**Background**

Many cattle and sheep barns have an overhead rail above the feed table, but the bales are still pulled apart by hand. A farm-machinery fabricator wants a rail-mounted round-bale cutter: a wagon that takes a whole bale, cuts it up and drops the forage on the table as it travels. Dealers will sell 150 a year to family farms. Cost matters: this is a middle-priced machine.

**Goals**

- Carry one bale of up to 1,000 kg, 1.2 m wide and up to 1.25 m in diameter, set in from one side by a tractor loader.
- Cut dry hay, haylage and wet silage.
- Cut up a 1.2 m bale in 16 minutes or less.
- Travel at 9 m/min or more with a full bale.
- Bring the knives to rest within 1 s of a stop, also in a power cut.
- Have an emergency stop on the machine and one for a person walking beside it.
- Stay on the rail if a wheel fails, or if a connection between the running gear and the body breaks.

**Constraints**

- Rail: IPE 160 (flange 82 x 7.4 mm, web 5 mm), with curves down to 2.6 m radius. One 4.8 m length is supplied with the machine.
- In travel, and hanging leads apart, nothing may reach more than 2.7 m below the rail's underside, more than 1.2 m to either side of its middle on straight track, or over more than 3.1 m along it.
- Empty mass: 1,050 kg at most.
- Supply: 400 V, three phases, fused at 25 A; 8.41 kW of motors in all.
- Dust, damp and ammonia; electrical equipment to IP55.
- The volume doesn't pay for casting moulds or stamping dies, and two people with a crane must be able to assemble the machine.

**Design reasoning**

## What hangs on the rail

I budget 800 kg for the empty wagon, but a sum over the pieces may come nearer 920 kg. I size for the heavier figure: (920 + 1,000) x 9.81 = 18.8 kN.

The bale starts at the rear wall and ends against the knives, and the motors sit at the front. The front hanger therefore takes up to about 60 %, or 11.3 kN. I use 12 kN for each hanger. A bale leaning on the loading door with a fifth of its weight gives 2 kN.

## Bringing the bale to the knives

| Choice | Option | At the brief's limits | Result |
|---|---|---|---|
| Feed | Ram behind the bale | 1.2 m of stroke needs about 1.4 m behind a 2.8 m machine: 4.2 m | Too long |
| Feed | Sloping floor | The bale rolls onto the knives by its own weight and can't be backed out of a jam | Rejected |
| Feed | Driven slatted floor | Runs both ways at a set speed | Chosen |
| Suspension | One middle trolley | The bale moves 0.53 m, the common centre of mass 0.28 m; 1.5 m under the pivot that is a 10° tilt | Rejected |
| Suspension | Two trolleys, 2,321 mm apart | Stays level | Chosen |
| Rotor drive | Motor in line with the rotor | 697 + 505 = 1,202 mm from the rail's middle, without a coupling | Too wide |
| Rotor drive | Motor above, with belts | Lies between the side plates | Chosen |

The chamber is 1,386 mm wide between the cheeks, the cutter's side plates. The left side opens fully, and a cranked stay passes over the bale at 1,805 mm. A 1.25 m bale on the floor reaches 1,585 mm, and 1,635 mm while it passes over the 385 mm high side beam.

## Cutting without choking

The rotor is a 280 mm drum with 20 knife holders, 500 mm over the tips. A 7.5 kW motor at 1,450 rpm drives it through 118 and 450 mm pulleys: 380 rpm, and 7,500 / 39.8 = 188 N m before belt losses. I count on 180 N m. The large pulley is dished, so the belts pull only about 24 mm outside the bearing's middle.

Ten comb bars between the knives limit the bite. The comb swings on its lower bolts, and the upper bolts go into one of three pairs of round holes: 55 mm for hay, 45 mm for haylage, 30 mm for wet silage. Round holes can't slip as a clamped slot can.

Below, the knives run through a slotted wear plate with 6 mm of room on each side. It cuts what they still carry and turns it into the chute.

The bale turns on the floor as it is peeled. A 1.2 m bale has 1.13 m² of end face; at 45 mm a layer that is 25 m, and at 1.77 m/min it takes 14 minutes. Wet silage, at 30 mm to keep the rotor from choking, would take 21 minutes at that speed, which is too long. For it the inverter runs the floor's motor at 71 Hz instead of 50: 37.7 m at 2.5 m/min takes 15 minutes, with some 30 % less push and the rotor's load to be tested.

## Moving a tonne on slats

Two conveyor chains carry ten box slats, which slide on polyethylene rails. Friction of 0.3 asks 2.9 kN. The shaft's rated 500 N m gives 500 / 0.0616 = 8.1 kN, which leaves force for pressing the bale against the comb.

A 0.55 kW double worm unit gives 300 N m, doubled by a 19:38 chain. The worms hold the floor without a brake. The inverter limits the shaft to 750 N m, so in a jam the gearbox sees 375 N m, a quarter over its rating. This stays open: the supplier has to consent to it for short jams, or the limit must come down to 600 N m.

The 35 mm shaft has two opposite keyways at its driven end. Counting only the 25 mm core, 750 N m gives 244 MPa of shear. Untreated C45 wouldn't pass that count; 42CrMo4, bought quenched and tempered, yields in shear at about 430 MPa, so it does, and needs no heat treatment here. Fatigue at the keyways, with the chain's bending, is still to be worked out.

## Rolling, turning and swinging

Rolling and flange friction at 3 % take 0.56 kN, and reaching 0.177 m/s in 1 s takes 0.34 kN. One drive gives 11.5 x 48 / 18 / 0.04 = 767 N, too little for the 0.9 kN, so both trolleys are driven. Speed is 10.6 m/min.

Each M24 rod hangs on a spherical thrust bearing. A 2.6 m curve turns each swivel 26.5°, within its 30°. The rods tilt 5° and the hanger pins allow 4.5°, so the wagon can swing without bending the rods.

Bending at the worst sections:

- Cross beam: 12 kN x 1,476 / 4 = 4.4 kN m. At the rod's hole, with its doubler, that is about 210 MPa in S355.
- Trolley plate: 6 kN x 37.5 mm at the yoke's bolt holes, where 64 x 10 mm is left, gives about 210 MPa, or 220 with the direct pull. S235 would have only about 7 % in hand, too little for a hanging load; the plates are of S355MC, which gives 355 / 220 = 1.6 and takes the tight bends of their lugs; ordinary S355 may crack there.
- Floor cross member: about 200 MPa in S235, if one of the four took the whole bale.

Folded lugs over the rail's flange catch a trolley that loses a wheel. A steel rope over each yoke and under its cross beam backs up the rod. Nothing backs up the other links, so each end needs a separate catch hooked over both rail flanges, with ropes to the frame's two posts. Its strength, the drop and its way through the curves have to be worked out; it adds mass.

## What 150 a year asks of the pieces

| Family | Material | Process | Effect on the shape |
|---|---|---|---|
| Frame, housing, guards | S235 (floor pan S355), mostly 1.5 to 4 mm | Laser, brake, weld, powder coat | Flanges for stiffness; pads where loads enter |
| Knife holders, comb bars | S355 | Laser | Flat plates on tubes |
| Knives | 42CrMo4 | Laser, harden, grind | Two edges, so they can be turned over |
| Slotted shear plate | 450 HB wear steel | Laser | Turned end for end when worn |
| Cross beams, slats, stay | S355 | Saw, drill or bend, galvanise | Standard hollow sections |
| Wall and door | 6063-T6 | Extrude, saw | Tongue and groove |
| Yokes; wheels | C45 | Mill; turn, some hobbed | Bar sizes |
| Rotor and floor shafts | S355, 42CrMo4 | Saw, cut keyways | Plain bright bar without shoulders |
| Chute | Stainless 304 | Laser, brake | One folded sheet |

Motors, gear units, bearings, chains, belts, hinges, rail and switchgear are bought.

## Air, cables and grease

Both the rotor and floor motors stand in a closed room above the knives. A baffle at the fan parts 380 cm² of inlet slots from 250 cm² of outlets, so the fan draws little of its own hot air back.

The supply comes in over a side whip. The motor cables have slack behind the front panel, and the trolley cables have a bight for the swivels. Four nipples on the front serve the rotor and floor bearings.

## Building and servicing it

Weld and coat the frame, then fit the conveyor and rear end. The rotor slides in through the right cheek, which a bearing plate closes. Comb, shear bar, drives, skins and door follow, then cabinet and hangers; last, the wagon is lifted onto its rods.

Rotor bearings change from outside with the rotor in place. A travel drive comes off on the rail by three bolts.

## Check against the brief

| Target | Verdict |
|---|---|
| 1,000 kg | Under a still load the cross beams have 1.7 against yield, the trolley plates 1.6 and the floor members 1.2; a bale set down hard has to be worked out, and the whole frame to be proof-loaded |
| Bale size, side loading | Size met: 1,386 mm wide, 1,370 mm between door stop and cheek, 170 mm free above while it passes the side beam. Loading not shown: a bale let down on that beam would tilt the wagon by over 13°, past the rods' 5°; a rest that steadies the wagon has to be designed |
| Three forages | Three bites; to be tested |
| 16 minutes | 15 calculated for wet silage, with the floor's motor at 71 Hz; haylage 14 and hay 12; to be tested |
| 9 m/min | 10.6 calculated; to be tested loaded |
| Knives still in 1 s | About 0.6 s estimated, by a spring brake; to be tested |
| Emergency stops | Met: cabinet and pendant |
| Failed wheel or connection | Missed in part: wheels and rods have a backup, to be tested; yokes, trolley plates, cross beams, hanger blocks and uprights have none |
| Rail, 2.6 m curves | Swivel angle met; cables and flanges to be tested; the 4.8 m length is included |
| 2.7 m below rail | Met: 2,430 mm |
| 1.2 m each side | Met: 1,081 mm at the whip |
| 3.1 m long | Met: 2,774 mm, trolley to pendant |
| 1,050 kg empty | 800 to 920 kg estimated, without the catches; to be weighed with them |
| Supply | 8.41 kW and about 18 A running, within the fuse; the rotor's soft start to be tested on it |
| IP55 | Met by the ratings specified: all motors IP55; cabinet, pendant and the lid's control heads IP65; inductive switches IP67 |
| Damp and ammonia | Not shown: ammonia can crack the brass hinge rings, switch bodies and switch nuts, which need stainless steel or their suppliers' proof; coatings to be tested |
| No casting moulds or stamping dies | Met; the aluminium sections need five extrusion dies |
| Two people and a crane | To be tested on the first build |
| Middle price | Not costed; bought units, dies and labour have to be priced for 150 a year before release |

The model that follows has no separate catches and no rest for loading. Please don't release it until they are in it and checked.

design.py (build123d, millimetres) builds the pieces and their assembly, and ends with product, the parts list, where each made piece names the folder of its shop programs. Its other words: bodies: what moves as one, the first standing still; joins: how the copies of a body hold; joints: a tree, each at 0 in the pose drawn; stops: copies that meet at the end of a range; loops: pins that close a linkage; couples: gears, screws, belts and cables; cables: drawn only; order: each copy with the way it comes from, and how far; show: about six seconds of the product at work; stands: false if it is held, hung or bolted down; mounted: what a wall, door or bench holds; along: threaded on before the wire is fixed; carries: the load of its use; yearly: how many are made in a year; spec: the ratings, loads, sizes and flows of such a product; drives: what moves each axis; tools: tool points with their payload. Part 1 of 5:

FILE: design.py
"""Round-bale cutter that hangs from one overhead rail: a slatted floor pushes the bale against a knife rotor.

x runs across the wagon, y along the rail from the rear wall to the cutter. Heights count from the feet.
Pieces of the frame share the wagon's origin (middle of the rear face, at the feet); repeated and turned pieces have their own.
"""

import math

from build123d import *


CLEARANCE = 670  # the feet over the lowest point, which is the loop of the pendant's lead

# Sheet
FRAME_T, SKIN_T, COVER_T, CHEEK_T, CHUTE_T, PLATE_T = 3, 2, 1.5, 4, 1.5, 8
WELD_GAP = 0.15  # between a ring and the tube that it is welded to; the rings are cut to the tube as measured
BEND_R = {1.5: 2, 2: 2.5, 3: 4, 4: 5, 6: 8, 8: 10, 10: 12}  # inside radius for each thickness
CLEAR = {5: 5.5, 6: 6.6, 8: 9, 10: 11, 12: 13.5, 14: 15.5, 16: 17.5, 24: 25}  # clearance holes

# Base
HALF = 775  # outer faces of posts and feet
WEB_X = 700  # outer face of a side beam's web
CHEEK_X = WEB_X - FRAME_T  # outer face of a cheek
INNER_X = CHEEK_X - CHEEK_T  # half the clear width of the chamber
LIP_X = HALF - FRAME_T  # outer face of the ledge's lip
BEAM_Y = (54, 1730)
BEAM_LAP = 25  # the web runs on over the cheek and is welded to it
BEAM_BOTTOM, LEDGE_Z, LIP_Z = 110, 385, 348
BEAM_FLANGE, BEAM_FLANGE_Y = 43, 125
LEDGE_BOLTS_Y, LEDGE_BOLT_X = (450, 750, 1050, 1350), 735
LANCES_Y, LANCE_L, LANCE_Z, SLIT = (265, 760), 225, (222, 294), 5
FORK_Y, FORK_Z = ((1110, 1310), (1580, 1710)), (226, 280)
RIB_Y, RIB_W = 1010, 12
MEMBERS_Y, MEMBER_H, MEMBER_W = (300, 640, 1060, 1500), 85, 40
FOOT_Y, FOOT_H = (1560, 1730), 352
LEG_HOLES_Z = (20, 70)
GUARD_BOLTS_Z, GUARD_BOLT_IN = (125, 325), 25

# Rear posts, plate and wall
POST_H, POST_DEEP, POST_NARROW = 865, 170, 82
POST_X = 738  # uprights and tension bolts
REAR_Y = 40  # face of the rear plate
REAR_BOLT_X, REAR_BOLTS_Z = 678, (177, 329)
REAR_TAB = 70  # height of each of the two tabs by which a side beam hangs on its post
POST_FLANGE_X = 660
SIDE_BOLT_Y, SIDE_BOLTS_Z = 150, (135, 364)
BRACKET_Y, BRACKET_H, BRACKET_L = POST_DEEP + 2, 50, 42
REAR_PLATE = ((62, 372), (REAR_Y, 352), (REAR_Y, 155), (90, 105), (118, 105))
PLANK_T, PLANK_WALL, WIDE, NARROW = 25, 2.8, 200, 100
TONGUE_T, TONGUE_H, PLANK_PLAY = 9, 6, 0.4
WALL_Y, WALL_Z, WALL_HALF = 42, 378, 696
WALL_SCREWS = {WIDE: (35, 175), NARROW: (35,)}  # up from a plank's lower edge
WALL_SCREW_X = 673
RIVET_NUT = dict(hole=11, head=16, head_t=1.5, long=18, thread=8, neck=9)  # M8
WALL_BACK = WALL_Y + PLANK_T + RIVET_NUT["head_t"]  # the posts' flanges bear on the rivet nuts' heads
BEAD, BEAD_PLAY = 15, 1  # the beads take the push of a bale that is run backward
CAP_Z, CAP_REAR = (833, 888), 24
WALL_FLANGE_Z = (LEDGE_Z + 5, CAP_Z[0] - 5)
LINER_Y, LINER_Z = (8, 80), (290, 620)  # no side ties the left post: a liner bridges its notch at the ledge
LOOP_Y, LOOP_Z, LOOP_W, LOOP_OUT, LOOP_D, LOOP_R = 30, 768, 36, 32, 6, 9

# Arched side
ARCH = ((25, 882), (260, 1080), (560, 1270), (870, 1400), (1190, 1490), (1542, 1520))
ARCH_LIP, ARCH_GAP = 47, 1.5
SIDE_REAR = 73
ARCH_BOLT = (52, 845)
LAP_Y, LAP_BOLT_Y, LAP_BOLTS_Z = 1410, 1440, (420, 700, 960, 1220)

# Cutter housing
HOUSING_Y, HOUSING_FLANGE = 1545, 67
FRONT_Y = 2275
TOP_Z = 1518  # underside of the hood
RIDGE_X, RIDGE_Y = 830, 2040
NOSE_Z = 1383  # the hood's front edge
NOSE_SLOPE = (TOP_Z - NOSE_Z) / (FRONT_Y - RIDGE_Y)
CHIN = ((2030, 100), (FRONT_Y - FRAME_T, 320))  # the slant under the front
FRONT_POST_IN, FRONT_FLANGE_Y, FRONT_POST_Z = 655, 2228, 300
BULKHEAD_Y, SHELF_Z = 1950, 930
BAND_H, COVER_Z, COVER_REAR, COVER_FRONT = 92, (352, 1440), 1575, 2250
COVER_BOLT_Y, COVER_BOLTS_Z, COVER_LIP = 1592, (475, 1395), 14
COVER_HINGES_Z, COVER_HINGE = (410, 1245), dict(d=12, long=60, pin=7, lift=22, ring=1)
GUARD_NOSE_Y, GUARD_GAP = 2250, 1.5
HUB_CAP = dict(hole=80, high=54, wall=2.5)  # over the floor shaft's end
PANEL_Z, PANEL_BOLT_X, PANEL_BOLTS_Z = (350, 1380), 675, (400, 860, 1330)
VENT_L, VENT_W, VENT_PITCH, VENTS, VENTS_Z = 115, 8, 20, 14, 1160  # too narrow for a finger
INLETS_X, OUTLETS_X = (-520, -390, -260), (455, 585)  # 380 and 250 cm2, on the two sides of the baffle
CHUTE_Y, CHUTE_Z, CHUTE_STEP = (1825, 2245), (156, 345), (1975, 205)
CHUTE_BOLTS = ((2020, 315), (2190, 315))
SKIRT_T, SKIRT_H, SKIRT_BOLT_Z, SKIRT_BOLTS_Y = 5, 200, 178, (1935, 2070, 2205)

# Floor conveyor: chains C2060H on ten-tooth sprockets
SHAFT_Z, IDLER_Y, SHAFT_D, IDLER_D = 253, 160, 35, 45
FLOOR_CHAIN = dict(pitch=38.1, roller=11.91, inside=12.57, plate=3.25, high=18, pin=5.96)
FLOOR_TEETH, FLOOR_LINKS, SLATS = 10, 100, 10
FLOOR_R = FLOOR_CHAIN["pitch"] / 2 / math.sin(math.pi / FLOOR_TEETH)
DRIVE_Y = IDLER_Y + (FLOOR_LINKS - FLOOR_TEETH) / 2 * FLOOR_CHAIN["pitch"]
CHAIN_X, STRIP_W, STRIP_T = 640, 10, 8  # the chains' rollers run on these strips, between their plates
PAN_Z = SHAFT_Z + FLOOR_R - FLOOR_CHAIN["roller"] / 2 - STRIP_T  # top of the pan
PAN_Y, PAN_TONGUE, PAN_TONGUE_Y = (270, BEAM_Y[1]), 570, (IDLER_Y - 10, DRIVE_Y + 15)
STRIP_Y, STRIP_L, STRIP_RAMP, STRIP_SCREWS = sum(PAN_Y) / 2, PAN_Y[1] - PAN_Y[0] - 40, 30, (-620, -210, 210, 620)
SLAT_W, SLAT_H, SLAT_WALL, SLAT_HALF, SLAT_BOLT_X, SLAT_ACCESS, LUG_T = 80, 20, 2, 622, 603, 14, 8
SLAT_RAIL, SLAT_RAIL_X, SLAT_RAIL_SINK, SLAT_RAIL_SLIDE = (40, 12), 210, 20, 8  # a loaded slat sags 2 mm onto these; warm, they grow in slots
AXLE_HALF, TAKE_UP, TENSION_PAD = 760, 60, 58
AXLE_SLOT = IDLER_D + 0.6
SHAFT_X = (-812, 745)
SPROCKET_L, SPROCKET_HUB, TOOTH_T = 70, 60, 11.4
FLOOR_KEY_X = CHAIN_X + TOOTH_T / 2 - SPROCKET_L / 2
FLOOR_KEY, END_KEY = (10, 8, 63), (10, 8, 70)  # ISO 773; two square-ended keys share the end; all bear 90 MPa at 500 N m
END_KEY_X, END_THREAD = SHAFT_X[0] + END_KEY[2] / 2, 28
END_KEYWAY = (END_KEY_X - 5, (*END_KEY[:2], END_KEY[2] + 20))  # it runs out at the shaft's end
FLOOR_KEY_DEEP, HUB_KEY_DEEP, SHAFT_SLOT = 5, 3.3, 44
KEYWAY_ROOT_R, KEY_CHAMFER = 0.5, 0.6  # the keys' chamfer, the largest of ISO 773, clears the keyways' round roots
UCFL207 = dict(long=161, wide=90, bolts=130, flange=15, hub=34, middle=19, bore=35, ring=46.1, ring_l=42.9, short=17.5, grub=8)
UC209 = dict(hub=94, wide=22, middle=0, bore=IDLER_D, ring=57.3, ring_l=49.2, short=19, grub=8)  # the idlers' bearing insert

# Floor drive: 0.55 kW, double worm 150:1, chain 12B-1 from 19 to 38 teeth
DRIVE_CHAIN = dict(pitch=19.05, roller=12.07, inside=11.68, plate=1.85, high=16.1, pin=5.72)
BIG_TEETH, SMALL_TEETH, DRIVE_LINKS = 38, 19, 118
DRIVE_CHAIN_X, DRIVE_HUB, BIG_HUB_L, BIG_SCREW_Z, SMALL_HUB_L, GEAR_SHAFT_D = -755, 60, 72, -15, 60, 28
SMALL_HUB_Z = -12  # its outer end, from the chain's middle
BIG_HUB_X = -CHEEK_X - UCFL207["middle"] + UCFL207["short"] - UCFL207["ring_l"] - BIG_HUB_L  # its outer end; the inner one bears on the bearing's ring
FLOOR_GEAR_Y, GEAR_BOLTS, GEAR_SLIDE, GEAR_PAD, GEAR_PAD_T = 2090, 90, 10, (180, 200), 6
BIG_R, SMALL_R = (DRIVE_CHAIN["pitch"] / 2 / math.sin(math.pi / n) for n in (BIG_TEETH, SMALL_TEETH))


def centres(length, r1, r2, wrap1, wrap2):
    """The distance between two wheels under a closed belt or chain; wrap: its length once round each wheel."""
    span = length / 2
    for _ in range(20):
        slope = math.asin((r1 - r2) / span)
        span = (length - wrap1 * (0.5 + slope / math.pi) - wrap2 * (0.5 - slope / math.pi)) / 2 / math.cos(slope)
    return span


DRIVE_SPAN = centres(DRIVE_LINKS * DRIVE_CHAIN["pitch"], BIG_R, SMALL_R, BIG_TEETH * DRIVE_CHAIN["pitch"], SMALL_TEETH * DRIVE_CHAIN["pitch"])
FLOOR_GEAR_Z = SHAFT_Z + math.sqrt(DRIVE_SPAN**2 - (FLOOR_GEAR_Y - DRIVE_Y) ** 2)

# Rotor
ROTOR_Y, ROTOR_Z, TIP_R = 1950, 640, 250
DRUM_D, DRUM_WALL, DRUM_HALF = 280, 4, 670
DISC_X, DISC_T = 642, 6  # inner face of an end disc
JOURNAL_D, ROTOR_X, LEAD_IN = 50, (-754, 808), 0.4  # one bright bar h9 without shoulders: the bearings' rings lock on it wherever the cheeks stand
WEIGHT_R, WEIGHT_ARC = (115, 134), 80  # a balance weight at its longest, 26 kg mm
HOLDERS, HOLDER_PITCH, HOLDER_SEATS, HOLDER_R, HOLDER_LUG = 20, 64, 3, 155, 198
HOLDER_TURN = 108  # from one knife to the next; the two halves mirror each other, so the rotor is in balance
BLADE_T, BLADE_W, BLADE_TIP, BLADE_ROOT, BLADE_BEVEL, BLADE_LAND = 3, 72, 14, 160, 25, 0.3
KNIFE_BOLT_R, KNIFE_BOLT_GAP = 179, 36
BEARING_PLATE, BEARING_PLATE_T, BEARING_PLATE_BOLTS, ROTOR_HOLE, JOURNAL_HOLE = 550, 5, 464, 510, 58
CLIP, CLIPS_R = dict(tube=6, axis=5.3, screw=11.5, hole=5.3, legs=1.8, wide=12), (170, 255)  # they hold a grease tube on both sides of the pulley's rim
WRAP_D, WRAP_WALL, WRAP_L = 220, 4, 35
UCF210 = dict(long=143, wide=112, bolts=111, flange=18, hub=40, middle=22, bore=50, ring=62.5, ring_l=51.6, short=19, grub=10)
RIGHT_BEARING_X, LEFT_BEARING_X = CHEEK_X + BEARING_PLATE_T, CHEEK_X
ROTOR_KEY, ROTOR_KEY_X, ROTOR_KEY_DEEP = (14, 9, 45), 780.5, 5.5  # ISO 773; the taper bush's grip alone carries the peak torque

# Rotor drive: brake motor IEC 132M with face flange B14, four SPA belts from 118 to 450
MOTOR_Y = 2095
MOTOR = dict(flange=200, flange_t=20, spigot=130, bolts=165, shaft=38, end=80, key=10, body=258, long=505, brake=190, top=188, box=120, box_at=110, gland=154)
BIG_PULLEY, SMALL_PULLEY, BELT_L = 450, 118, 1982
BELTS, BELT_PITCH, BELT_W, BELT_H, BELT_OVER, BELT_ANGLE = 4, 15, 12.7, 10, 2.75, 38
PULLEY_X, PULLEY_W, PULLEY_HUB_X = 715, 65, 758
TAPER_BUSH = dict(d=85.7, long=44.5, taper=4, hub=120, screw=12.7, screw_l=25)  # size 2517
BELT_SPAN = centres(BELT_L, BIG_PULLEY / 2, SMALL_PULLEY / 2, math.pi * BIG_PULLEY, math.pi * SMALL_PULLEY)
MOTOR_Z = ROTOR_Z + math.sqrt(BELT_SPAN**2 - (MOTOR_Y - ROTOR_Y) ** 2)
MOTOR_SLIDE = (-42, 30)  # down to change the belt, 40 between the centres as ISO 155 asks, and up as it stretches
MOTOR_PLATE_W, MOTOR_PLATE_Z, MOTOR_LIP_Z = 280, (-175, 160), 184  # from the motor's axis
MOTOR_PLATE_BOLTS = [(way * 118, z) for way in (-1, 1) for z in (-112, 100)]
JACK_OUT, JACK_L, JACK_PAD, JACK_PAD_T = 38, 120, (62, 80, 50), 6  # one bolt draws the plate up; pad: reach, width, height
JACK_PAD_Z = MOTOR_Z + MOTOR_LIP_Z + MOTOR_SLIDE[1] + 4
BAFFLE_X, BAFFLE_T, BAFFLE_HOLE, BAFFLE_FLANGE, BAFFLE_GAP = CHEEK_X - MOTOR["long"] - 5, 1.5, 200, 30, 3  # its face stands 5 off the fan's cowl
BAFFLE_BOLT_X, BAFFLE_BOLTS_Z = BAFFLE_X - 17, (1000, 1330)

# Comb: the bars run on down between the knives and limit their bite, as drawn to 45; bales up to 1.4 m then reach the knives
BARS, BAR_PITCH, BAR_T, BAR_TIP = 10, 128, 12, (1640, 1570)
BAR_R, BAR_END, BAR_KNEE_Z, BAR_BOSS = (160, 205), 195, 1200, 16  # the tail's radii and last angle about the rotor
COMB_Y, COMB_Z, COMB_TUBE, COMB_WALL = 1865, 945, 70, 3  # close over the knives, so that the tails are short
COMB_END_T, COMB_SHIM = 10, 3  # the shims take up the error of the welded frame
COMB_HALF = INNER_X - COMB_SHIM - COMB_END_T
COMB_PIVOT_Z, BITE = 1010, TIP_R - BAR_R[1]  # the comb swings on its lower bolts to set the bite
COMB_SETTINGS = {55: 180, BITE: 220, 30: 260}  # bite for dry hay, haylage and wet silage: how far over the pivot the upper bolt finds its holes in line
COMB_BOLTS_Z = (COMB_PIVOT_Z, COMB_PIVOT_Z + COMB_SETTINGS[BITE])

# Shear bar: past the floor's end the knives run through its slots, which cut what they still carry and turn it down into the chute
SHEAR_ANGLE, SHEAR_R = -62, 285  # about the rotor, from the level; to the middle of its tube
SHEAR_T, SHEAR_HALF, SHEAR_TIP_R, SHEAR_SLOT, SHEAR_SLOT_R = 6, 670, 212, 26, 257  # 6 of room on each side of a double knife, 7 at its tip
SHEAR_TUBE, SHEAR_WALL, SHEAR_BOLTS, SHEAR_BOLT_PITCH = (40, 60), 4, 6, 4 * HOLDER_PITCH
SHEAR_END, SHEAR_END_T, SHEAR_END_BOLTS, SHEAR_SHIM = (50, 70), 12, 30, 2.5
SHEAR_TUBE_HALF = INNER_X - SHEAR_SHIM - SHEAR_END_T

# Door
DOOR_X = -772  # outer face of the planks
DOOR_Y, DOOR_Z = 90, 393
DOOR_PLANKS = (NARROW, *[WIDE] * 6, NARROW)
DOOR_EDGES = [DOOR_Y + sum(DOOR_PLANKS[:k]) for k in range(len(DOOR_PLANKS) + 1)]
DOOR_R, DOOR_CENTRE = 2625, (1830, -1070)
RIM_H, RIM_T, RIM_Y = 35, 2.8, (87, 1510)
STILE = 25
SILL_L = DOOR_EDGES[-1] + STILE - 2 - DOOR_Y
HINGES_Z, DOOR_HINGE = (560, 1280), dict(d=20, long=140, pin=12, lift=50, ring=2)
STRAP_T, STRAP_W, STRAP_L, STRAP_BOLTS_Y = 6, 55, 250, (1310, 1425)
STRAP_UP = STRAP_W / 2 + 6  # its middle over the hinge's joint
HINGE_X, HINGE_Y = DOOR_X - STRAP_T - DOOR_HINGE["d"] / 2, HOUSING_Y - PLATE_T - DOOR_HINGE["d"] / 2
HINGE_LUG_W, HINGE_LUG_IN = 56, 20
DOOR_SWING = 176.5  # it lies back against the drive cover
DOOR_SLEEVE, DOOR_SLEEVE_HOLE = (12, 1.5), 12.2  # keeps a bolt from crushing the hollow plank
LATCH_Y, LATCH_Z, LATCH_STOP_R, LATCH_SWING = 155, 770, 80, 30
LATCH_PLATE_T, LATCH_PLATE_Y, LATCH_PLATE_H = 5, (DOOR_Y + 2, 275), 70  # it backs the lever up to the door's edge
LEVER_T, LEVER_W, LEVER_Y, LEVER_PLAY, LEVER_LOBE = 8, 40, (40, 345), 0.8, 60
BUSH_D, BUSH_PLAY, BUSH_FLANGE, BUSH_FLANGE_T = 14, 0.5, 24, 3
KEEPER_Y, KEEPER_W, KEEPER_PLAY, DOOR_STOP_Z = 60, 22, (1.2, 3), 796  # play: beside and over the lever
SWITCH_X, SWITCH_Y = -748, 250

# Suspension
UPRIGHT_W, UPRIGHT_DEEP, UPRIGHT_T, UPRIGHT_L, UPRIGHT_Z = 60, 40, 4, 980, 520
UPRIGHT_FIRST, UPRIGHT_PITCH, UPRIGHT_HOLES, UPRIGHT_PIN = 36, 75, 8, 930
UPRIGHT_BOLTS = (UPRIGHT_FIRST, UPRIGHT_FIRST + 2 * UPRIGHT_PITCH)
FRONT_DROP = 35  # the front frame stands this much lower
PIN_BACK = 23  # from a post's face to the hangers' pins: a block has room to swing 4.5 degrees either way
RODS_Y = (-PIN_BACK, FRONT_Y + PIN_BACK)
CROSS_W, CROSS_H, CROSS_WALL, CROSS_X, CROSS_Z = 50, 90, 5, (-815, 915), 1540
CROSS_SLOT_X, CROSS_SLOT = 648, (68, 26)
BEAM_SLEEVE, BEAM_SLEEVE_HOLE = (22, 2.5), 22.25
SPACER, SPACER_PLAY = (28, 1.5), 0.2  # it keeps a rod's nuts from crushing the beam, and is cut to suit the tube
DOUBLER_L, DOUBLER_W, DOUBLER_FLAT, DOUBLER_END = 300, 48, 70, 18  # it makes good what the rod's hole takes from the top flange
BLOCK_W, BLOCK_T, BLOCK_TOP, BLOCK_BOSS, BLOCK_PLAY, BLOCK_THREAD = 38, 30, 75.2, 20, 1.2, 40
BLOCK_PIN, BLOCK_REBATE = 12.5, (2.5, 4)  # the rebates clear the upright's bends
STAY, STAY_WALL, STAY_Z, STAY_R, STAY_RISE, STAY_FLAT = 30, 2.5, 1820, 100, 35, 130
STAY_END, STAY_PIN, STAY_PIN_HOLE, STAY_SLIDE, STAY_PLAY, STAY_LUG_T = 35, 60, 10.5, 20, 1, 6  # pinned in slots, it leaves each rod free to swing
WHIP_D, WHIP_IN, WHIP_KNEE, WHIP_OUT, WHIP_DROOP, WHIP_R = 12, 80, 25, 150, 22, 60
ROD_D, ROD_TOP, ROD_L = 24, 2405, {"rear": 1040, "front": 960}

# Rail IPE 160 and trolleys
RAIL_Z, RAIL_Y = 2430, (-550, 4250)
RAIL_H, RAIL_W, RAIL_FLANGE, RAIL_WEB, RAIL_ROOT = 160, 82, 7.4, 5, 9
STOP_LEG, STOP_WALL, STOP_H, STOP_IN, STOP_BOLT, STOP_BUFFER = 60, 8, 50, 90, 38, 36
BUFFER_D, BUFFER_H = 40, 30
WHEEL_D, WHEEL_X, TREAD_W, WHEEL_W, WHEEL_BASE = 80, 12, 31, 43, 128
WHEEL_Z = RAIL_Z + RAIL_FLANGE + WHEEL_D / 2
MODULE, WHEEL_TEETH, PINION_TEETH, BACKLASH = 2, 48, 18, 0.15
FLANGE_D = MODULE * (WHEEL_TEETH + 2)
PINION_UP = math.sqrt((MODULE * (WHEEL_TEETH + PINION_TEETH) / 2) ** 2 - (WHEEL_BASE / 2) ** 2)
PINION_X, PINION_W, PINION_BORE, PINION_KEY, PINION_KEY_TOP, PINION_KEY_R = 41, 18, 14, 5, 9.3, 0.5
WHEEL_BEARING, WHEEL_SHOULDER, WHEEL_THROAT = (25, 52, 15), 23.5, 44  # 6205
BORE_CLIP, SHAFT_CLIP = (55, 2.15, 2), (23.9, 1.3, 1.2)  # DIN 472 and DIN 471: groove, its width, ring
PIN_D, PIN_THREAD, PIN_OUT, PIN_NOSE, PIN_RUN_OUT = 32, 16, 32, 3.5, 5
TROLLEY_X, TROLLEY_HALF, TROLLEY_TOP, TROLLEY_WAIST, LUG_X, LUG_Z = 59, 130, 76, (50, -95), 15, (-30, 20)
TROLLEY_T = 10  # the side plates hold the overhung wheels square to the rail
YOKE_W, YOKE_H, YOKE_Z, YOKE_BORE, YOKE_ROUND, YOKE_BOLT, YOKE_THREAD = 80, 30, 2335, 38, 8, 23, 26  # the rod tilts 5 degrees in the bore
THRUST = dict(bore=25, d=62, high=22.5, washer=16.5, sphere=34, centre=36.5, top=57.5)  # axial spherical plain bearing GE25-AW
THRUST_SEAT, THRUST_GAP = 2, 2.5  # the lock nut and washer under the yoke keep the rod from lifting out, and stand clear enough for its tilt
SWIVEL = 30  # either way: the wagon is then a chord of the tightest curve, whose radius is the distance between the rods
TRAVEL_SPIGOT, TRAVEL_FLANGE, TRAVEL_BOLTS = 50, 8, ((-28, 48), (37, -48), (28, 48))
WORM_BOX = dict(neck=40, thick=56, half=38, centres=30, worm=25, flange=55, shaft=18)  # size 030
TRAVEL_MOTOR_D, TRAVEL_MOTOR_L, TRAVEL_BOX_AT = 110, 165, 50  # IEC 56, with the brake in its fan
TERMINAL_BOX, TERMINAL_BOX_OUT, TERMINAL_LID = 80, 45, 14
SWITCH_D, SWITCH_HOLE, SWITCH_L = 18, 18.5, 65  # door switch and limit switches, M18 x 1
LIMIT_X, LIMIT_UP = 21.5, 57  # a limit switch's face, 4 off its vane
VANE_T, VANE_L, VANE_H, VANE_Z, VANE_AHEAD = 15, 200, 25, 2535, 170  # the drive is cut so far ahead of the buffers, and stops in 90
BUFFER_Z = WHEEL_Z + sum(LUG_Z) / 2
STOPS_Y = (RAIL_Y[0] + STOP_IN, RAIL_Y[1] - STOP_IN)
TRAVEL = (STOPS_Y[0] + BUFFER_H + TROLLEY_HALF - RODS_Y[0], STOPS_Y[1] - BUFFER_H - TROLLEY_HALF - RODS_Y[1])
VANES_Y = [rod + stop + way * (VANE_AHEAD - VANE_L / 2) for rod, stop, way in zip(RODS_Y, TRAVEL, (1, -1))]
SLING_D, SLING_X, FERRULE, SPLICE = 8, -45, (16, 70), (-132, 2055)  # the wagon falls about 40 before the rope is taut

# Cabinet
CABINET_X, CABINET_Z, CABINET_W, CABINET_H, CABINET_DEEP, CABINET_T = 180, 1000, 400, 500, 238, 2
PANEL_Y = FRONT_Y + SKIN_T
CABINET_Y = PANEL_Y + BUFFER_H
CABINET_LIP, GASKET_T, GASKET_GAP = 22, 3, 2  # the lid's foam is squeezed by a third
LID_Y = CABINET_Y + CABINET_DEEP + GASKET_GAP + CABINET_T
MOUNTS, WALL_LUG, LID_SCREWS, STUDS = (350, 590), (40, 3), (376, 476), (330, 380)
GEAR_PLATE, GEAR_PLATE_T, GEAR_PLATE_Y = (350, 410), 3, CABINET_Y + 16
DIN_L, DIN_H, DIN_SCREWS, DIN_Z = 340, 7.5, 300, (140, 0, -140)
GLANDS = {25: (30, 30, 17), 16: (22, 24, 9.5)}  # thread: spanner, height, bore
GLANDS_Y = GEAR_PLATE_Y + 27  # under the terminals
SEAL_T, SEAL_GAP, SEAL_RIM = 1.5, 1.2, 2.5  # the flat seal under each gland and control is squeezed by a fifth
LEAD_GLAND_Z = CABINET_Z - CABINET_H / 2 - SEAL_GAP - GLANDS[16][1]
CABINET_GLANDS = dict(supply=(25, 330), rotor=(25, 280), pendant=(16, 238), floor=(16, 201), door=(16, 164), rear=(16, 127), front=(16, 90), earth=(16, 53))
PANEL_GLANDS = dict(rotor=(25, 590, 1335), floor=(16, -325, 1335), door=(16, -300, 1000))
CONTROLS = {"Isolator": (-120, 170), "Emergency stop": (120, 170), "Start button": (20, 60), "Stop button": (120, 60), "Floor switch": (20, -30), "Travel switch": (120, -30)}
CONTROL_D = 22
PENDANT_X, PENDANT_Z, PENDANT = 150, 860, (70, 180, 50)
GREASE_X, GREASE_Z, GREASE_SCREWS, GREASE_Y = -120, (1030, 1055, 1080, 1105), 120, 2250
LEAD_AT, LEAD_TOP, LEAD_NECK, LEAD_LOOP = (203, 2470), 380, (36, -100), 104  # the pendant's lead hangs in a drop-shaped loop
LEAD_D, LEAD_R, LEAD_PITCH = 5, 14, 42
SWITCH_CABLE = (-722, 328)  # its way under the left ledge
SWITCH_CABLE_IN = (2232, 1000)
GROMMET_HOLE, GROMMET_BORE = 12, 6.5
SUPPLY_D, TRAVEL_CABLE_D, TIE_W, TIE_T, STEEL_TIE_T = 16, 8, 4.8, 1.3, 0.4
STAY_TIES_Y, WHIP_TIES = (400, 1290, 1820), (112, 140)
BEAM_TIE_X = 190
STUD_L, BOX_STUD = 14, (CABINET_X - CABINET_W / 2 + CABINET_T, CABINET_Y + 90, CABINET_Z - 200)  # earth studs M6
LID_STUD = (CABINET_X - 120, LID_Y - CABINET_T, CABINET_Z - 150)
FRAME_EARTH = (-POST_X, FRONT_Y, 420)  # the paint is masked here
RING_LUG = dict(hole=8.4, ring=15, t=1, neck=13.7, sleeve=6.7, long=27.2, wire=2.8)

MODULES = [  # name, as sold, rail, copies, (width, height, depth), grams
    ("Motor breaker", "motor circuit breaker for DIN rail, 3 poles, 400 V", 0, 2, (45, 90, 80), 280),
    ("Control breaker", "miniature circuit breaker for DIN rail, 2 poles, C 2 A, 400 V", 0, 1, (36, 85, 70), 220),
    ("Power supply", "power supply for DIN rail, 400 V to 24 V, 2.5 A, short-circuit proof", 0, 1, (40, 90, 100), 330),
    ("Safety relay", "safety relay for DIN rail, 24 V, two channels, manual reset, three contacts that open at once", 0, 1, (22.5, 100, 112), 190),
    ("Current relay", "current relay for DIN rail, 2 to 20 A, 24 V", 0, 1, (22.5, 90, 100), 130),
    ("Logic relay", "programmable logic relay for DIN rail, 24 V, 12 inputs, 8 relay outputs", 0, 1, (106, 90, 58), 320),
    ("Contactor", "contactor for DIN rail, 3 poles, 25 A, coil 24 V", 1, 2, (45, 85, 90), 370),
    ("Soft starter", "soft starter for DIN rail, 7.5 kW, 400 V, with bypass, thermistor input and at-speed contact", 1, 1, (45, 125, 120), 650),
    ("Brake relay", "relay for DIN rail, 2 poles, 400 V, 4 A, coil 24 V", 1, 1, (22.5, 85, 70), 110),
    ("Floor inverter", "frequency inverter for DIN rail, 0.55 kW, 400 V, with torque limit and safe torque off", 1, 1, (72, 128, 130), 900),
    ("Travel inverter", "frequency inverter for DIN rail, 0.55 kW, 400 V, with brake relay and safe torque off", 1, 1, (72, 128, 130), 900),
    ("Terminal row", "row of terminal blocks for DIN rail, 6 mm2, with earth terminals", 2, 1, (320, 50, 42), 520),
]

# Fasteners: spanner, head, nut, lock nut; weld nuts DIN 929: spanner, height
HEXAGON = {5: (8, 3.5, 4.7, 6.2), 6: (10, 4, 5.2, 7), 8: (13, 5.3, 6.8, 9.2), 10: (16, 6.4, 8.4, 11.4), 12: (18, 7.5, 10.8, 14.4), 14: (21, 8.8, 12.8, 17), 16: (24, 10, 14.8, 19.6), 24: (36, 15, 21.5, 28.7)}
WELD_NUT = {8: (14, 6.5), 10: (17, 8), 12: (19, 10), 14: (22, 11)}
PITCH = {5: 0.8, 6: 1, 8: 1.25, 10: 1.5, 12: 1.75, 14: 2, 16: 2, 24: 3}
TAP_DRILL = {5: 4.2, 6: 5, 8: 6.8, 12: 10.2, 16: 14}
SUNK_HEAD = 2.24  # ISO 10642: the head's diameter over the thread's
WASHERS = {"Washer M10": (10.5, 20, 2), "Washer M12": (13, 24, 2.5), "Washer M24": (25, 44, 4), "End washer M12": (13.5, 44, 4), "Serrated washer M8": (8.4, 15, 0.8), "Wide washer M6": (6.4, 25, 1.5), "Wide washer M8": (8.4, 24, 2), "Wide washer M16": (17, 50, 3)}

X, Y, Z = Vector(1, 0, 0), Vector(0, 1, 0), Vector(0, 0, 1)
SIDES = (1, -1)  # right, left
UP = (Align.CENTER, Align.CENTER, Align.MIN)
DOWN = (Align.CENTER, Align.CENTER, Align.MAX)


# ---------------------------------------------------------------- sketching aids


def side(x):
    """The plane at x, drawn in (y, z); it extrudes toward +x."""
    return Plane.YZ.offset(x)


def end(y):
    """The plane at y, drawn in (x, z); it extrudes toward -y."""
    return Plane.XZ.offset(-y)


def plan(z):
    """The plane at z, drawn in (x, y); it extrudes upward."""
    return Plane.XY.offset(z)


def outline(*corners):
    """A face through corners (u, v), or (u, v, radius) where the corner is round."""
    ends, edges = [], []
    for k, corner in enumerate(corners):
        at, before, after = (Vector(*c[:2]) for c in (corner, corners[k - 1], corners[(k + 1) % len(corners)]))
        if len(corner) == 2:
            ends.append((at, None, at))
            continue
        a, b = (before - at).normalized(), (after - at).normalized()
        half = math.radians(a.get_angle(b)) / 2
        leg = corner[2] / math.tan(half)
        ends.append((at + a * leg, at + (a + b).normalized() * (corner[2] / math.sin(half) - corner[2]), at + b * leg))
    for (first, middle, last), following in zip(ends, ends[1:] + ends[:1]):
        if middle is not None:
            edges.append(Edge.make_three_point_arc(first, middle, last))
        if (following[0] - last).length > 1e-6:
            edges.append(Edge.make_line(last, following[0]))
    return Face(Wire(edges))


def folded(corners, t):
    """The section of a folded sheet: corners lie on one face, and the metal lies to their left."""
    points = [Vector(*c) for c in corners]
    ways = [(b - a).normalized() for a, b in zip(points, points[1:])]
    near, far = [], []
    for at, a, b in zip(points, ways[:1] + ways, ways + ways[-1:]):
        across = at + Z.cross(a + b) * (t / (1 + a.dot(b)))
        turn = a.cross(b).Z
        radii = [(), ()] if abs(turn) < 1e-9 else [(BEND_R[t] + t * (turn > 0),), (BEND_R[t] + t * (turn < 0),)]
        near.append((at.X, at.Y, *radii[0]))
        far.append((across.X, across.Y, *radii[1]))
    return outline(*near, *far[::-1])


def holes(plane, d, points, depth=20):
    """Round holes at points of a plane, reaching depth to either side of it."""
    with Locations(plane), Locations(*points):
        Cylinder(d / 2, 2 * depth, mode=Mode.SUBTRACT)


def window(plane, u, v, depth=20, r=0):
    """A window over the spans u and v of a plane, reaching depth to either side of it."""
    corners = [(a, b, r) if r else (a, b) for a, b in ((u[0], v[0]), (u[1], v[0]), (u[1], v[1]), (u[0], v[1]))]
    extrude(plane * outline(*corners), amount=depth, both=True, mode=Mode.SUBTRACT)


def vents(plane, columns):
    """A stack of air slots at each of the columns of a plane."""
    with BuildSketch() as slots:
        with Locations(*[(x, VENTS_Z) for x in columns]), GridLocations(0, VENT_PITCH, 1, VENTS):
            SlotOverall(VENT_L, VENT_W)
    extrude(plane * slots.sketch, amount=SKIN_T, both=True, mode=Mode.SUBTRACT)


def grid(u, v, du, dv):
    """The corners of a rectangle du by dv about (u, v)."""
    return [(u + a * du / 2, v + b * dv / 2) for a in (-1, 1) for b in (-1, 1)]


def handed(piece):
    """The left-hand piece to a right-hand one."""
    with BuildPart() as left:
        add(piece)
        mirror(about=Plane.YZ, mode=Mode.REPLACE)
    return left.part


def hood_z(y):
    return TOP_Z - max(y - RIDGE_Y, 0) * NOSE_SLOPE


def door_z(y, r):
    return DOOR_CENTRE[1] + math.sqrt(r**2 - (y - DOOR_CENTRE[0]) ** 2)


# ---------------------------------------------------------------- base


def make_right_side_beam():
    t = FRAME_T
    with BuildPart() as beam:
        with BuildSketch(end(BEAM_Y[1])):  # web with a flange inward below and the ledge outward above
            add(folded([(WEB_X - BEAM_FLANGE, BEAM_BOTTOM), (WEB_X, BEAM_BOTTOM), (WEB_X, LEDGE_Z - t), (LIP_X - t, LEDGE_Z - t), (LIP_X - t, LIP_Z)], t))
        extrude(amount=BEAM_Y[1] - BEAM_Y[0])
        for way in (1, -1):  # tabs for the rear plate, above and below the axle's slot
            with BuildSketch(plan(SHAFT_Z + way * AXLE_SLOT / 2)):
                add(folded([(POST_FLANGE_X, REAR_Y + t), (WEB_X, REAR_Y + t), (WEB_X, BEAM_Y[0])], t))
            extrude(amount=way * REAR_TAB)
        window(side(WEB_X), (0, BEAM_FLANGE_Y), (0, BEAM_BOTTOM + 12), 60)
        window(side(WEB_X), (HOUSING_Y - 2, FRONT_Y), (FOOT_H, TOP_Z), 100)
        window(side(LIP_X), (HOUSING_Y - 2, FRONT_Y), (0, FOOT_H))
        with BuildSketch(side(WEB_X)):  # lap on the cheek, with a round root above the bend
            root, low = BEAM_Y[1], BEAM_BOTTOM + 12
            add(outline((root - t, low - 5), (root, low - 5), (root, low, 4), (root + BEAM_LAP, low, 5), (root + BEAM_LAP, FOOT_H, 5), (root - t, FOOT_H)))
        extrude(amount=-t)
        with BuildSketch(side(WEB_X)):
            with Locations(((IDLER_Y + TAKE_UP * 2 / 3) / 2, SHAFT_Z)):  # the idler axle slides here
                SlotCenterToCenter(IDLER_Y + TAKE_UP * 2 / 3, AXLE_SLOT)
            for y in LANCES_Y:
                (y0, y1), (z0, z1) = (y, y + LANCE_L), LANCE_Z
                add(outline((y0, z0), (y0 + SLIT, z0), (y0 + SLIT, z1 - SLIT), (y1 - SLIT, z1 - SLIT), (y1 - SLIT, z0), (y1, z0), (y1, z1), (y0, z1)))
        extrude(amount=-t, mode=Mode.SUBTRACT)
        for y in FORK_Y:
            window(side(WEB_X), y, FORK_Z, r=6)
        for y in LEDGE_BOLTS_Y:
            window(side(LIP_X), (y - 12, y + 12), (LIP_Z - 10, LIP_Z + 14), r=3)
        holes(plan(LEDGE_Z), CLEAR[8], [(LEDGE_BOLT_X, y) for y in LEDGE_BOLTS_Y])
        holes(side(LIP_X), CLEAR[10], [(SIDE_BOLT_Y, SIDE_BOLTS_Z[1])])
        holes(end(REAR_Y), CLEAR[10], [(REAR_BOLT_X, z) for z in REAR_BOLTS_Z])
    return beam.part


def make_left_side_beam():
    with BuildPart() as beam:
        add(handed(make_right_side_beam()))
        holes(plan(LEDGE_Z), SWITCH_HOLE, [(SWITCH_X, SWITCH_Y)])  # door switch
        window(side(-LIP_X), (0, LINER_Y[1] + 4), (LIP_Z - 1, LEDGE_Z + 1), PLATE_T + 4)  # clears the post's liner
    return beam.part


def make_beam_rib():
    high = LEDGE_Z - FRAME_T - BEAM_BOTTOM - 16
    with BuildPart() as rib:
        with BuildSketch():
            add(outline((0, -high / 2), (RIB_W, -high / 2, 3), (RIB_W, high / 2, 3), (0, high / 2)))
        extrude(amount=CHEEK_T / 2, both=True)
    return rib.part


def make_post_bracket():
    reach = LIP_X - WEB_X
    with BuildPart() as bracket:
        with BuildSketch():
            add(folded([(reach, -BRACKET_L), (reach, 0), (0, 0)], FRAME_T))
        extrude(amount=BRACKET_H / 2, both=True)
        holes(side(reach), CLEAR[10], [(SIDE_BOLT_Y - BRACKET_Y, 0)])
    return bracket.part


def make_cross_member():
    with BuildPart() as member:
        with BuildSketch(Plane.YZ):
            add(folded([(MEMBER_W, 0), (0, 0), (0, -MEMBER_H), (MEMBER_W, -MEMBER_H)], FRAME_T))
        extrude(amount=CHEEK_X, both=True)
    return member.part


def strip_screws(x):
    return [(way * x, STRIP_Y + along) for way in SIDES for along in STRIP_SCREWS]


def make_floor_pan():
    half = [(PAN_TONGUE, PAN_TONGUE_Y[0], 10), (PAN_TONGUE, PAN_Y[0], 10), (CHEEK_X, PAN_Y[0]), (CHEEK_X, PAN_Y[1]), (PAN_TONGUE, PAN_Y[1], 10), (PAN_TONGUE, PAN_TONGUE_Y[1], 10)]
    with BuildPart() as pan:
        with BuildSketch(plan(PAN_Z - FRAME_T)):  # a tongue at each end reaches between the sprockets
            add(outline(*half, *[(-c[0], *c[1:]) for c in half[::-1]]))
            with Locations(*strip_screws(SLAT_RAIL_X)):
                SlotCenterToCenter(SLAT_RAIL_SLIDE, CLEAR[6], rotation=90, mode=Mode.SUBTRACT)
        extrude(amount=FRAME_T)
        holes(plan(PAN_Z), CLEAR[5], strip_screws(CHAIN_X))
    return pan.part


def ramped(wide, high):
    """A guide along x, with a ramp at each end."""
    half, run = STRIP_L / 2, high / 2 / math.tan(math.radians(STRIP_RAMP))
    with BuildPart() as guide:
        with BuildSketch(Plane.XZ):
            add(outline((-half - run, -high / 2), (half + run, -high / 2), (half - run, high / 2), (run - half, high / 2)))
        extrude(amount=wide / 2, both=True)
    return guide.part


def make_wear_strip():
    with BuildPart() as strip:
        add(ramped(STRIP_W, STRIP_T))
        holes(Plane.XY, 5, [(along, 0) for along in STRIP_SCREWS])  # M5
    return strip.part


def make_slat_rail():
    with BuildPart() as rail:
        add(ramped(*SLAT_RAIL))
        with Locations(*[(along, 0, SLAT_RAIL[1] / 2) for along in STRIP_SCREWS]):  # the heads lie 3 under the face that wears
            CounterSinkHole(CLEAR[6] / 2, SLAT_RAIL_SINK / 2, SLAT_RAIL[1], 90)
    return rail.part


def make_front_foot():
    half, deep, zone = (FOOT_Y[1] - FOOT_Y[0]) / 2, HALF - WEB_X, BEND_R[FRAME_T] + FRAME_T
    lid = half - zone - FRAME_T - 1
    with BuildPart() as foot:
        with BuildSketch():
            add(folded([(0, -half), (deep, -half), (deep, half), (0, half)], FRAME_T))
        extrude(amount=FOOT_H)
        window(side(deep), (-lid - FRAME_T, lid + FRAME_T), (FOOT_H - zone, FOOT_H + 1))
        with BuildSketch(end(lid)):  # a folded lid shuts the way up into the drive
            add(folded([(deep, FOOT_H - 2 * zone), (deep, FOOT_H), (GUARD_GAP, FOOT_H)], FRAME_T))
        extrude(amount=2 * lid)
        window(side(deep), [y - sum(FOOT_Y) / 2 for y in FORK_Y[1]], FORK_Z, r=6)
        holes(side(deep), CLEAR[8], [(way * (half - GUARD_BOLT_IN), z) for way in SIDES for z in GUARD_BOLTS_Z])
        holes(end(0), CLEAR[10], [(POST_X - WEB_X, z) for z in LEG_HOLES_Z], 100)
        holes(end(0), GROMMET_HOLE, [(-SWITCH_CABLE[0] - WEB_X, SWITCH_CABLE[1])], 100)  # cable way
    return foot.part


# ---------------------------------------------------------------- rear end


def make_right_rear_post():
    t = FRAME_T
    with BuildPart() as post:
        with BuildSketch():  # rear face, outer face and the two returns
            add(folded([(WEB_X, REAR_Y - 12), (WEB_X, 0), (HALF, 0), (HALF, POST_DEEP), (WEB_X, POST_DEEP)], t))
        extrude(amount=POST_H)
        window(side(HALF), (POST_DEEP - 9, FRONT_Y), (BEAM_BOTTOM - 5, TOP_Z), 100)
        with BuildSketch(side(HALF)):
            add(outline((POST_DEEP - 9, BEAM_BOTTOM + 5), (BRACKET_Y, BEAM_BOTTOM + 5, 4), (BRACKET_Y, LEDGE_Z, 4), (POST_DEEP - 9, LEDGE_Z)))
        extrude(amount=-t)
        window(side(HALF), (POST_NARROW, FRONT_Y), (LEDGE_Z, TOP_Z), r=6)
        with BuildSketch():  # flange for the rear plate
            add(folded([(POST_FLANGE_X, REAR_Y - t), (WEB_X, REAR_Y - t), (WEB_X, REAR_Y - 12)], t))
        extrude(amount=REAR_PLATE[1][1])
        with BuildSketch(plan(WALL_FLANGE_Z[0])):  # flange for the wall
            add(folded([(POST_FLANGE_X, WALL_BACK), (WEB_X, WALL_BACK), (WEB_X, REAR_Y - 12)], t))
        extrude(amount=WALL_FLANGE_Z[1] - WALL_FLANGE_Z[0])
        holes(end(0), CLEAR[10], [(POST_X, z) for z in LEG_HOLES_Z])
        holes(end(0), CLEAR[16], [(POST_X, SHAFT_Z)])
        holes(end(0), CLEAR[12], [(POST_X, UPRIGHT_Z + z) for z in UPRIGHT_BOLTS])
        holes(end(REAR_Y), CLEAR[10], [(REAR_BOLT_X, z) for z in REAR_BOLTS_Z])
        holes(end(WALL_BACK), CLEAR[8], [(WALL_SCREW_X, z) for z in wall_screws_z()[:-1]])
        holes(side(HALF), CLEAR[10], [*[(SIDE_BOLT_Y, z) for z in SIDE_BOLTS_Z], ARCH_BOLT])
        holes(side(HALF), CLEAR[8], [(100, z) for z in LEG_HOLES_Z])
        with BuildSketch(side(HALF)):  # shows where the idler axle stands
            with Locations((SIDE_BOLT_Y, SHAFT_Z)):
                SlotOverall(52, 18, rotation=90)
        extrude(amount=-t, mode=Mode.SUBTRACT)
    return post.part


def make_left_rear_post():
    return handed(make_right_rear_post())


def make_post_liner():
    (rear, front), (low, high) = LINER_Y, LINER_Z
    with BuildPart() as liner:
        with BuildSketch(Plane.YZ):  # its ends taper, so that the post's section doesn't jump; the front edge stays clear of the door
            add(outline((rear + 20, low, 8), (front, low, 8), (front, high, 8), (rear + 20, high, 8), (rear, high - 60, 30), (rear, low + 40, 30)))
        extrude(amount=PLATE_T)
    return liner.part


def make_tension_pad():  # backs the post where the floor's tension bolt bears
    with BuildPart() as pad:
        with BuildSketch():
            RectangleRounded(TENSION_PAD, TENSION_PAD, 5)
            Circle(CLEAR[16] / 2, mode=Mode.SUBTRACT)
        extrude(amount=PLATE_T)
    return pad.part


def make_wall_bead():
    with BuildPart() as bead:
        with BuildSketch():
            Rectangle(BEAD, BEAD)
        extrude(amount=WALL_FLANGE_Z[1] - WALL_FLANGE_Z[0])
    return bead.part


def loop_corners():
    reach = LOOP_OUT - LOOP_D / 2
    return [(0, -LOOP_W / 2), (reach, -LOOP_W / 2), (reach, LOOP_W / 2), (0, LOOP_W / 2)]


def make_tie_loop():
    with BuildPart() as loop:
        with BuildLine():
            path = FilletPolyline(*loop_corners(), radius=LOOP_R)
        with BuildSketch(Plane.YZ):
            with Locations((-LOOP_W / 2, 0)):
                Circle(LOOP_D / 2)
        sweep(path=path)
    return loop.part


def make_rear_plate():
    with BuildPart() as plate:
        with BuildSketch(Plane.YZ):
            add(folded(REAR_PLATE, FRAME_T))
        extrude(amount=CHEEK_X - 2, both=True)
        holes(end(REAR_Y), CLEAR[10], [(way * REAR_BOLT_X, z) for way in SIDES for z in REAR_BOLTS_Z], 8)
    return plate.part

def plank_section(wide):
    """Hollow side-board extrusion: a groove at u = 0, a tongue beyond u = wide."""
    half, cells = PLANK_T / 2, round(wide / 66)
    tongue, groove = TONGUE_T / 2, (TONGUE_T + PLANK_PLAY) / 2
    first, last = TONGUE_H + 1 + PLANK_WALL, wide - PLANK_WALL
    cell = (last - first + PLANK_WALL) / cells
    with BuildSketch() as section:
        add(outline((0, -half, 1.5), (wide, -half, 1.5), (wide, -tongue), (wide + TONGUE_H, -tongue, 1), (wide + TONGUE_H, tongue, 1), (wide, tongue), (wide, half, 1.5), (0, half, 1.5), (0, groove), (TONGUE_H + 1, groove), (TONGUE_H + 1, -groove), (0, -groove)))
        with Locations(*[(first + k * cell + (cell - PLANK_WALL) / 2, 0) for k in range(cells)]):
            RectangleRounded(cell - PLANK_WALL, PLANK_T - 2 * PLANK_WALL, 1.5, mode=Mode.SUBTRACT)
    return section.sketch


def wall_planks():
    """Width and lower edge of each plank of the rear wall."""
    return [(WIDE, WALL_Z), (NARROW, WALL_Z + WIDE), (WIDE, WALL_Z + WIDE + NARROW)]


def wall_screws_z():
    return [z + up for wide, z in wall_planks() for up in WALL_SCREWS[wide]]


def wall_plank(wide):
    with BuildPart() as plank:
        with BuildSketch():
            add(plank_section(wide))
        extrude(amount=WALL_HALF, both=True)
        holes(end(PLANK_T / 2), RIVET_NUT["hole"], [(up, way * WALL_SCREW_X) for up in WALL_SCREWS[wide] for way in SIDES], 6)
    return plank.part


def make_wide_wall_plank():
    return wall_plank(WIDE)


def make_narrow_wall_plank():
    return wall_plank(NARROW)


def cap_section():
    """The top rail about the wall's middle plane: it straddles the top plank, with a hollow nose to the rear."""
    high, half, nose = CAP_Z[1] - CAP_Z[0], PLANK_T / 2, CAP_REAR - WALL_Y - PLANK_T / 2
    leg = half + RIVET_NUT["head_t"]
    with BuildSketch() as section:
        add(outline((0, nose, 4), (high, nose, 5), (high, leg + FRAME_T, 3), (0, leg + FRAME_T, 1), (0, leg), (high - 4, leg), (high - 4, -half - PLANK_PLAY), (0, -half - PLANK_PLAY, 1)))
        with Locations((high / 2, (nose - half - PLANK_PLAY) / 2)):
            RectangleRounded(high - 6, -nose - half - PLANK_PLAY - 5, 2, mode=Mode.SUBTRACT)
    return section.sketch


def make_wall_cap():
    with BuildPart() as cap:
        with BuildSketch():
            add(cap_section())
        extrude(amount=WALL_HALF, both=True)
        holes(end(PLANK_T / 2), CLEAR[8], [(wall_screws_z()[-1] - CAP_Z[0], way * WALL_SCREW_X) for way in SIDES], 6)
    return cap.part


# ---------------------------------------------------------------- arched side


def make_arched_side():
    t = SKIN_T
    zone = BEND_R[t] + t
    face = CHEEK_X + t
    facets = []
    for a, b in zip(ARCH, ARCH[1:]):
        start, run = Vector(0, *a), Vector(0, *b) - Vector(0, *a)
        facets.append((start, run.normalized(), X.cross(run).normalized(), run.length))
    rim = [start + way * s - out * zone for start, way, out, long in facets for s in (ARCH_GAP, long - ARCH_GAP)]
    with BuildPart() as wall:
        with BuildSketch(side(CHEEK_X)):
            add(outline((SIDE_REAR + zone, LEDGE_Z + zone), (rim[-1].Y, LEDGE_Z + zone), *[(p.Y, p.Z) for p in rim[::-1]], (rim[0].Y + 9, POST_H + 3), (SIDE_REAR + zone, POST_H + 3)))
        extrude(amount=t)
        for start, way, out, long in facets:  # the rim is folded out facet by facet, each with its lip
            with BuildSketch(Plane(start + way * (long - ARCH_GAP), x_dir=X, z_dir=-way)):
                add(folded([(face, -zone), (face, -t), (LIP_X - t, -t), (LIP_X - t, -ARCH_LIP)], t))
            extrude(amount=long - 2 * ARCH_GAP)
        for before, after in zip(facets, facets[1:]):  # mitres between the lips; the maker welds them shut and grinds them
            mitre = Plane(after[0] + X * LIP_X, x_dir=before[1] + after[1], z_dir=X)
            window(mitre, (-ARCH_GAP / 2, ARCH_GAP / 2), (-2 * ARCH_LIP, 0), 10)
        with BuildSketch(side(LIP_X - t)):  # an ear on the first lip reaches down inside the post
            y, z = ARCH_BOLT
            add(outline((y - 17, z - 17, 8), (y + 20, z - 17, 8), (y + 20, z + 50), (y - 17, z + 30)))
        extrude(amount=t)
        with BuildSketch(end(rim[-1].Y - 8)):  # foot flange on the ledge
            add(folded([(CHEEK_X, LEDGE_Z + zone), (CHEEK_X, LEDGE_Z), (LIP_X - 10, LEDGE_Z)], t))
        extrude(amount=rim[-1].Y - SIDE_REAR - 22)
        with BuildSketch(plan(LEDGE_Z + 14)):  # stiffening flange at the rear edge
            add(folded([(CHEEK_X, SIDE_REAR + zone), (CHEEK_X, SIDE_REAR), (CHEEK_X + 25, SIDE_REAR)], t))
        extrude(amount=POST_H - LEDGE_Z - 70)
        holes(side(CHEEK_X), CLEAR[8], [(LAP_BOLT_Y, z) for z in LAP_BOLTS_Z])
        holes(plan(LEDGE_Z), CLEAR[8], [(LEDGE_BOLT_X, y) for y in LEDGE_BOLTS_Y])
        holes(side(LIP_X), CLEAR[10], [ARCH_BOLT])
    return wall.part


# ---------------------------------------------------------------- cutter housing


def comb_holes():
    """(y, z) of the comb's pivot and of the hole for each bite; a bolt in a round hole can't slip."""
    swings = [(r, (BITE - bite) / (COMB_PIVOT_Z - ROTOR_Z)) for bite, r in COMB_SETTINGS.items()]
    return [(COMB_Y, COMB_PIVOT_Z), *[(COMB_Y + r * math.sin(swing), COMB_PIVOT_Z + r * math.cos(swing)) for r, swing in swings]]


def shear_end_bolts():
    """(y, z) of the two bolts in each end of the shear bar, from the rotor's axis."""
    middle = SHEAR_T + SHEAR_TUBE[1] / 2
    return [tuple(Vector(SHEAR_R, middle + way * SHEAR_END_BOLTS / 2).rotate(Axis.Z, SHEAR_ANGLE))[:2] for way in SIDES]


def cheek(rear):
    """What the two side plates of the cutter housing share."""
    slot = SHAFT_SLOT / 2
    with BuildPart() as plate:
        with BuildSketch(side(INNER_X)):
            add(outline((rear, PAN_Z), (BEAM_Y[1] + 3, PAN_Z), (BEAM_Y[1] + 3, CHIN[0][1], 5), (*CHIN[0], 10), CHIN[1], (CHIN[1][0], hood_z(CHIN[1][0])), (RIDGE_Y, TOP_Z, 5), (HOUSING_Y, TOP_Z), (rear, TOP_Z - (HOUSING_Y - rear) / 6, 5)))
            with Locations((DRIVE_Y, SHAFT_Z / 2)):  # the floor shaft goes in from below
                SlotCenterToCenter(SHAFT_Z, 2 * slot, rotation=90, mode=Mode.SUBTRACT)
        extrude(amount=CHEEK_T)
        holes(side(INNER_X), CLEAR[16], comb_holes())
        holes(side(INNER_X), CLEAR[12], [(ROTOR_Y + y, ROTOR_Z + z) for y, z in shear_end_bolts()])
        holes(side(INNER_X), CLEAR[14], [(DRIVE_Y + way * UCFL207["bolts"] / 2, SHAFT_Z) for way in SIDES])
        holes(side(INNER_X), CLEAR[8], [*CHUTE_BOLTS, *[(y, SKIRT_BOLT_Z) for y in SKIRT_BOLTS_Y[:2]]])
    return plate.part


def make_right_cheek():
    with BuildPart() as plate:
        add(cheek(LAP_Y))
        with BuildSketch(side(INNER_X)):  # the rotor goes in through the round opening; the motor rises in its slot
            with Locations((ROTOR_Y, ROTOR_Z)):
                Circle(ROTOR_HOLE / 2)
            with Locations((MOTOR_Y, MOTOR_Z + sum(MOTOR_SLIDE) / 2)):
                SlotCenterToCenter(MOTOR_SLIDE[1] - MOTOR_SLIDE[0], MOTOR["flange"] + 8, rotation=90)
        extrude(amount=CHEEK_T, mode=Mode.SUBTRACT)
        holes(side(INNER_X), CLEAR[12], grid(ROTOR_Y, ROTOR_Z, BEARING_PLATE_BOLTS, BEARING_PLATE_BOLTS))
        holes(side(INNER_X), CLEAR[12], [(MOTOR_Y + y, MOTOR_Z + z) for y, z in MOTOR_PLATE_BOLTS])
        holes(side(INNER_X), CLEAR[8], [(LAP_BOLT_Y, z) for z in LAP_BOLTS_Z])
        holes(side(INNER_X), GROMMET_HOLE, [(GREASE_Y, z) for z in GREASE_Z[2:]])
    return plate.part


def gear_slots():
    """The floor's gear motor slides up in these to tighten its chain."""
    with BuildSketch() as slots:
        SlotCenterToCenter(2 * GEAR_SLIDE, 44, rotation=90)
        with GridLocations(GEAR_BOLTS, GEAR_BOLTS, 2, 2):
            SlotCenterToCenter(2 * GEAR_SLIDE, CLEAR[10], rotation=90)
    return slots.sketch


def make_gear_pad():  # backs the cheek against the chain's pull
    with BuildPart() as pad:
        with BuildSketch():
            RectangleRounded(*GEAR_PAD, 15)
            add(gear_slots(), mode=Mode.SUBTRACT)
        extrude(amount=GEAR_PAD_T)
    return pad.part


def make_left_cheek():
    with BuildPart() as plate:
        add(handed(cheek(HOUSING_Y - 50)))
        with BuildSketch(side(-CHEEK_X)):
            with Locations((FLOOR_GEAR_Y, FLOOR_GEAR_Z)):
                add(gear_slots())
        extrude(amount=CHEEK_T, mode=Mode.SUBTRACT)
        holes(side(-INNER_X), JOURNAL_HOLE, [(ROTOR_Y, ROTOR_Z)])
        holes(side(-INNER_X), CLEAR[14], grid(ROTOR_Y, ROTOR_Z, UCF210["bolts"], UCF210["bolts"]))
        holes(side(-INNER_X), GROMMET_HOLE, [SWITCH_CABLE_IN, *[(GREASE_Y, z) for z in GREASE_Z[:2]]])
    return plate.part


def make_housing_post():
    half = (TOP_Z - FOOT_H) / 2
    with BuildPart() as post:
        with BuildSketch():
            add(folded([(0, 0), (HALF - CHEEK_X, 0), (HALF - CHEEK_X, HOUSING_FLANGE)], FRAME_T))
        extrude(amount=half, both=True)
        holes(side(HALF - CHEEK_X), CLEAR[8], [(COVER_BOLT_Y - HOUSING_Y, z - FOOT_H - half) for z in COVER_BOLTS_Z])
    return post.part


def make_right_front_post():
    with BuildPart() as post:
        with BuildSketch(plan(FRONT_POST_Z)):
            add(folded([(HALF, FRONT_FLANGE_Y), (HALF, FRONT_Y), (FRONT_POST_IN, FRONT_Y)], FRAME_T))
        extrude(amount=NOSE_Z - FRONT_POST_Z)
        with BuildSketch(side(HALF)):  # the flange follows the hood's slope
            y = FRONT_Y - 14
            add(outline((FRONT_FLANGE_Y, NOSE_Z), (y, NOSE_Z), (y, hood_z(y)), (FRONT_FLANGE_Y, hood_z(FRONT_FLANGE_Y))))
        extrude(amount=-FRAME_T)
        holes(end(FRONT_Y), CLEAR[8], [(PANEL_BOLT_X, z) for z in PANEL_BOLTS_Z])
        holes(end(FRONT_Y), CLEAR[12], [(POST_X, UPRIGHT_Z - FRONT_DROP + z) for z in UPRIGHT_BOLTS])
        holes(side(HALF), CLEAR[8], [(GUARD_NOSE_Y, GUARD_BOLTS_Z[1])])
    return post.part


def make_left_front_post():
    with BuildPart() as post:
        add(handed(make_right_front_post()))
        holes(end(FRONT_Y), CLEAR[8], [FRAME_EARTH[::2]])
    return post.part


def make_bulkhead():
    lip = FRONT_Y - FRAME_T - SKIN_T
    with BuildPart() as bulkhead:
        with BuildSketch(Plane.YZ):  # behind the comb it stands upright; below, it runs forward as the floor of the motors' room
            add(folded([(BULKHEAD_Y, TOP_Z), (BULKHEAD_Y, SHELF_Z), (lip, SHELF_Z), (lip, SHELF_Z - 30)], SKIN_T))
        extrude(amount=INNER_X, both=True)
        holes(end(BULKHEAD_Y), CLEAR[8], [(BAFFLE_BOLT_X, z) for z in BAFFLE_BOLTS_Z])
    return bulkhead.part
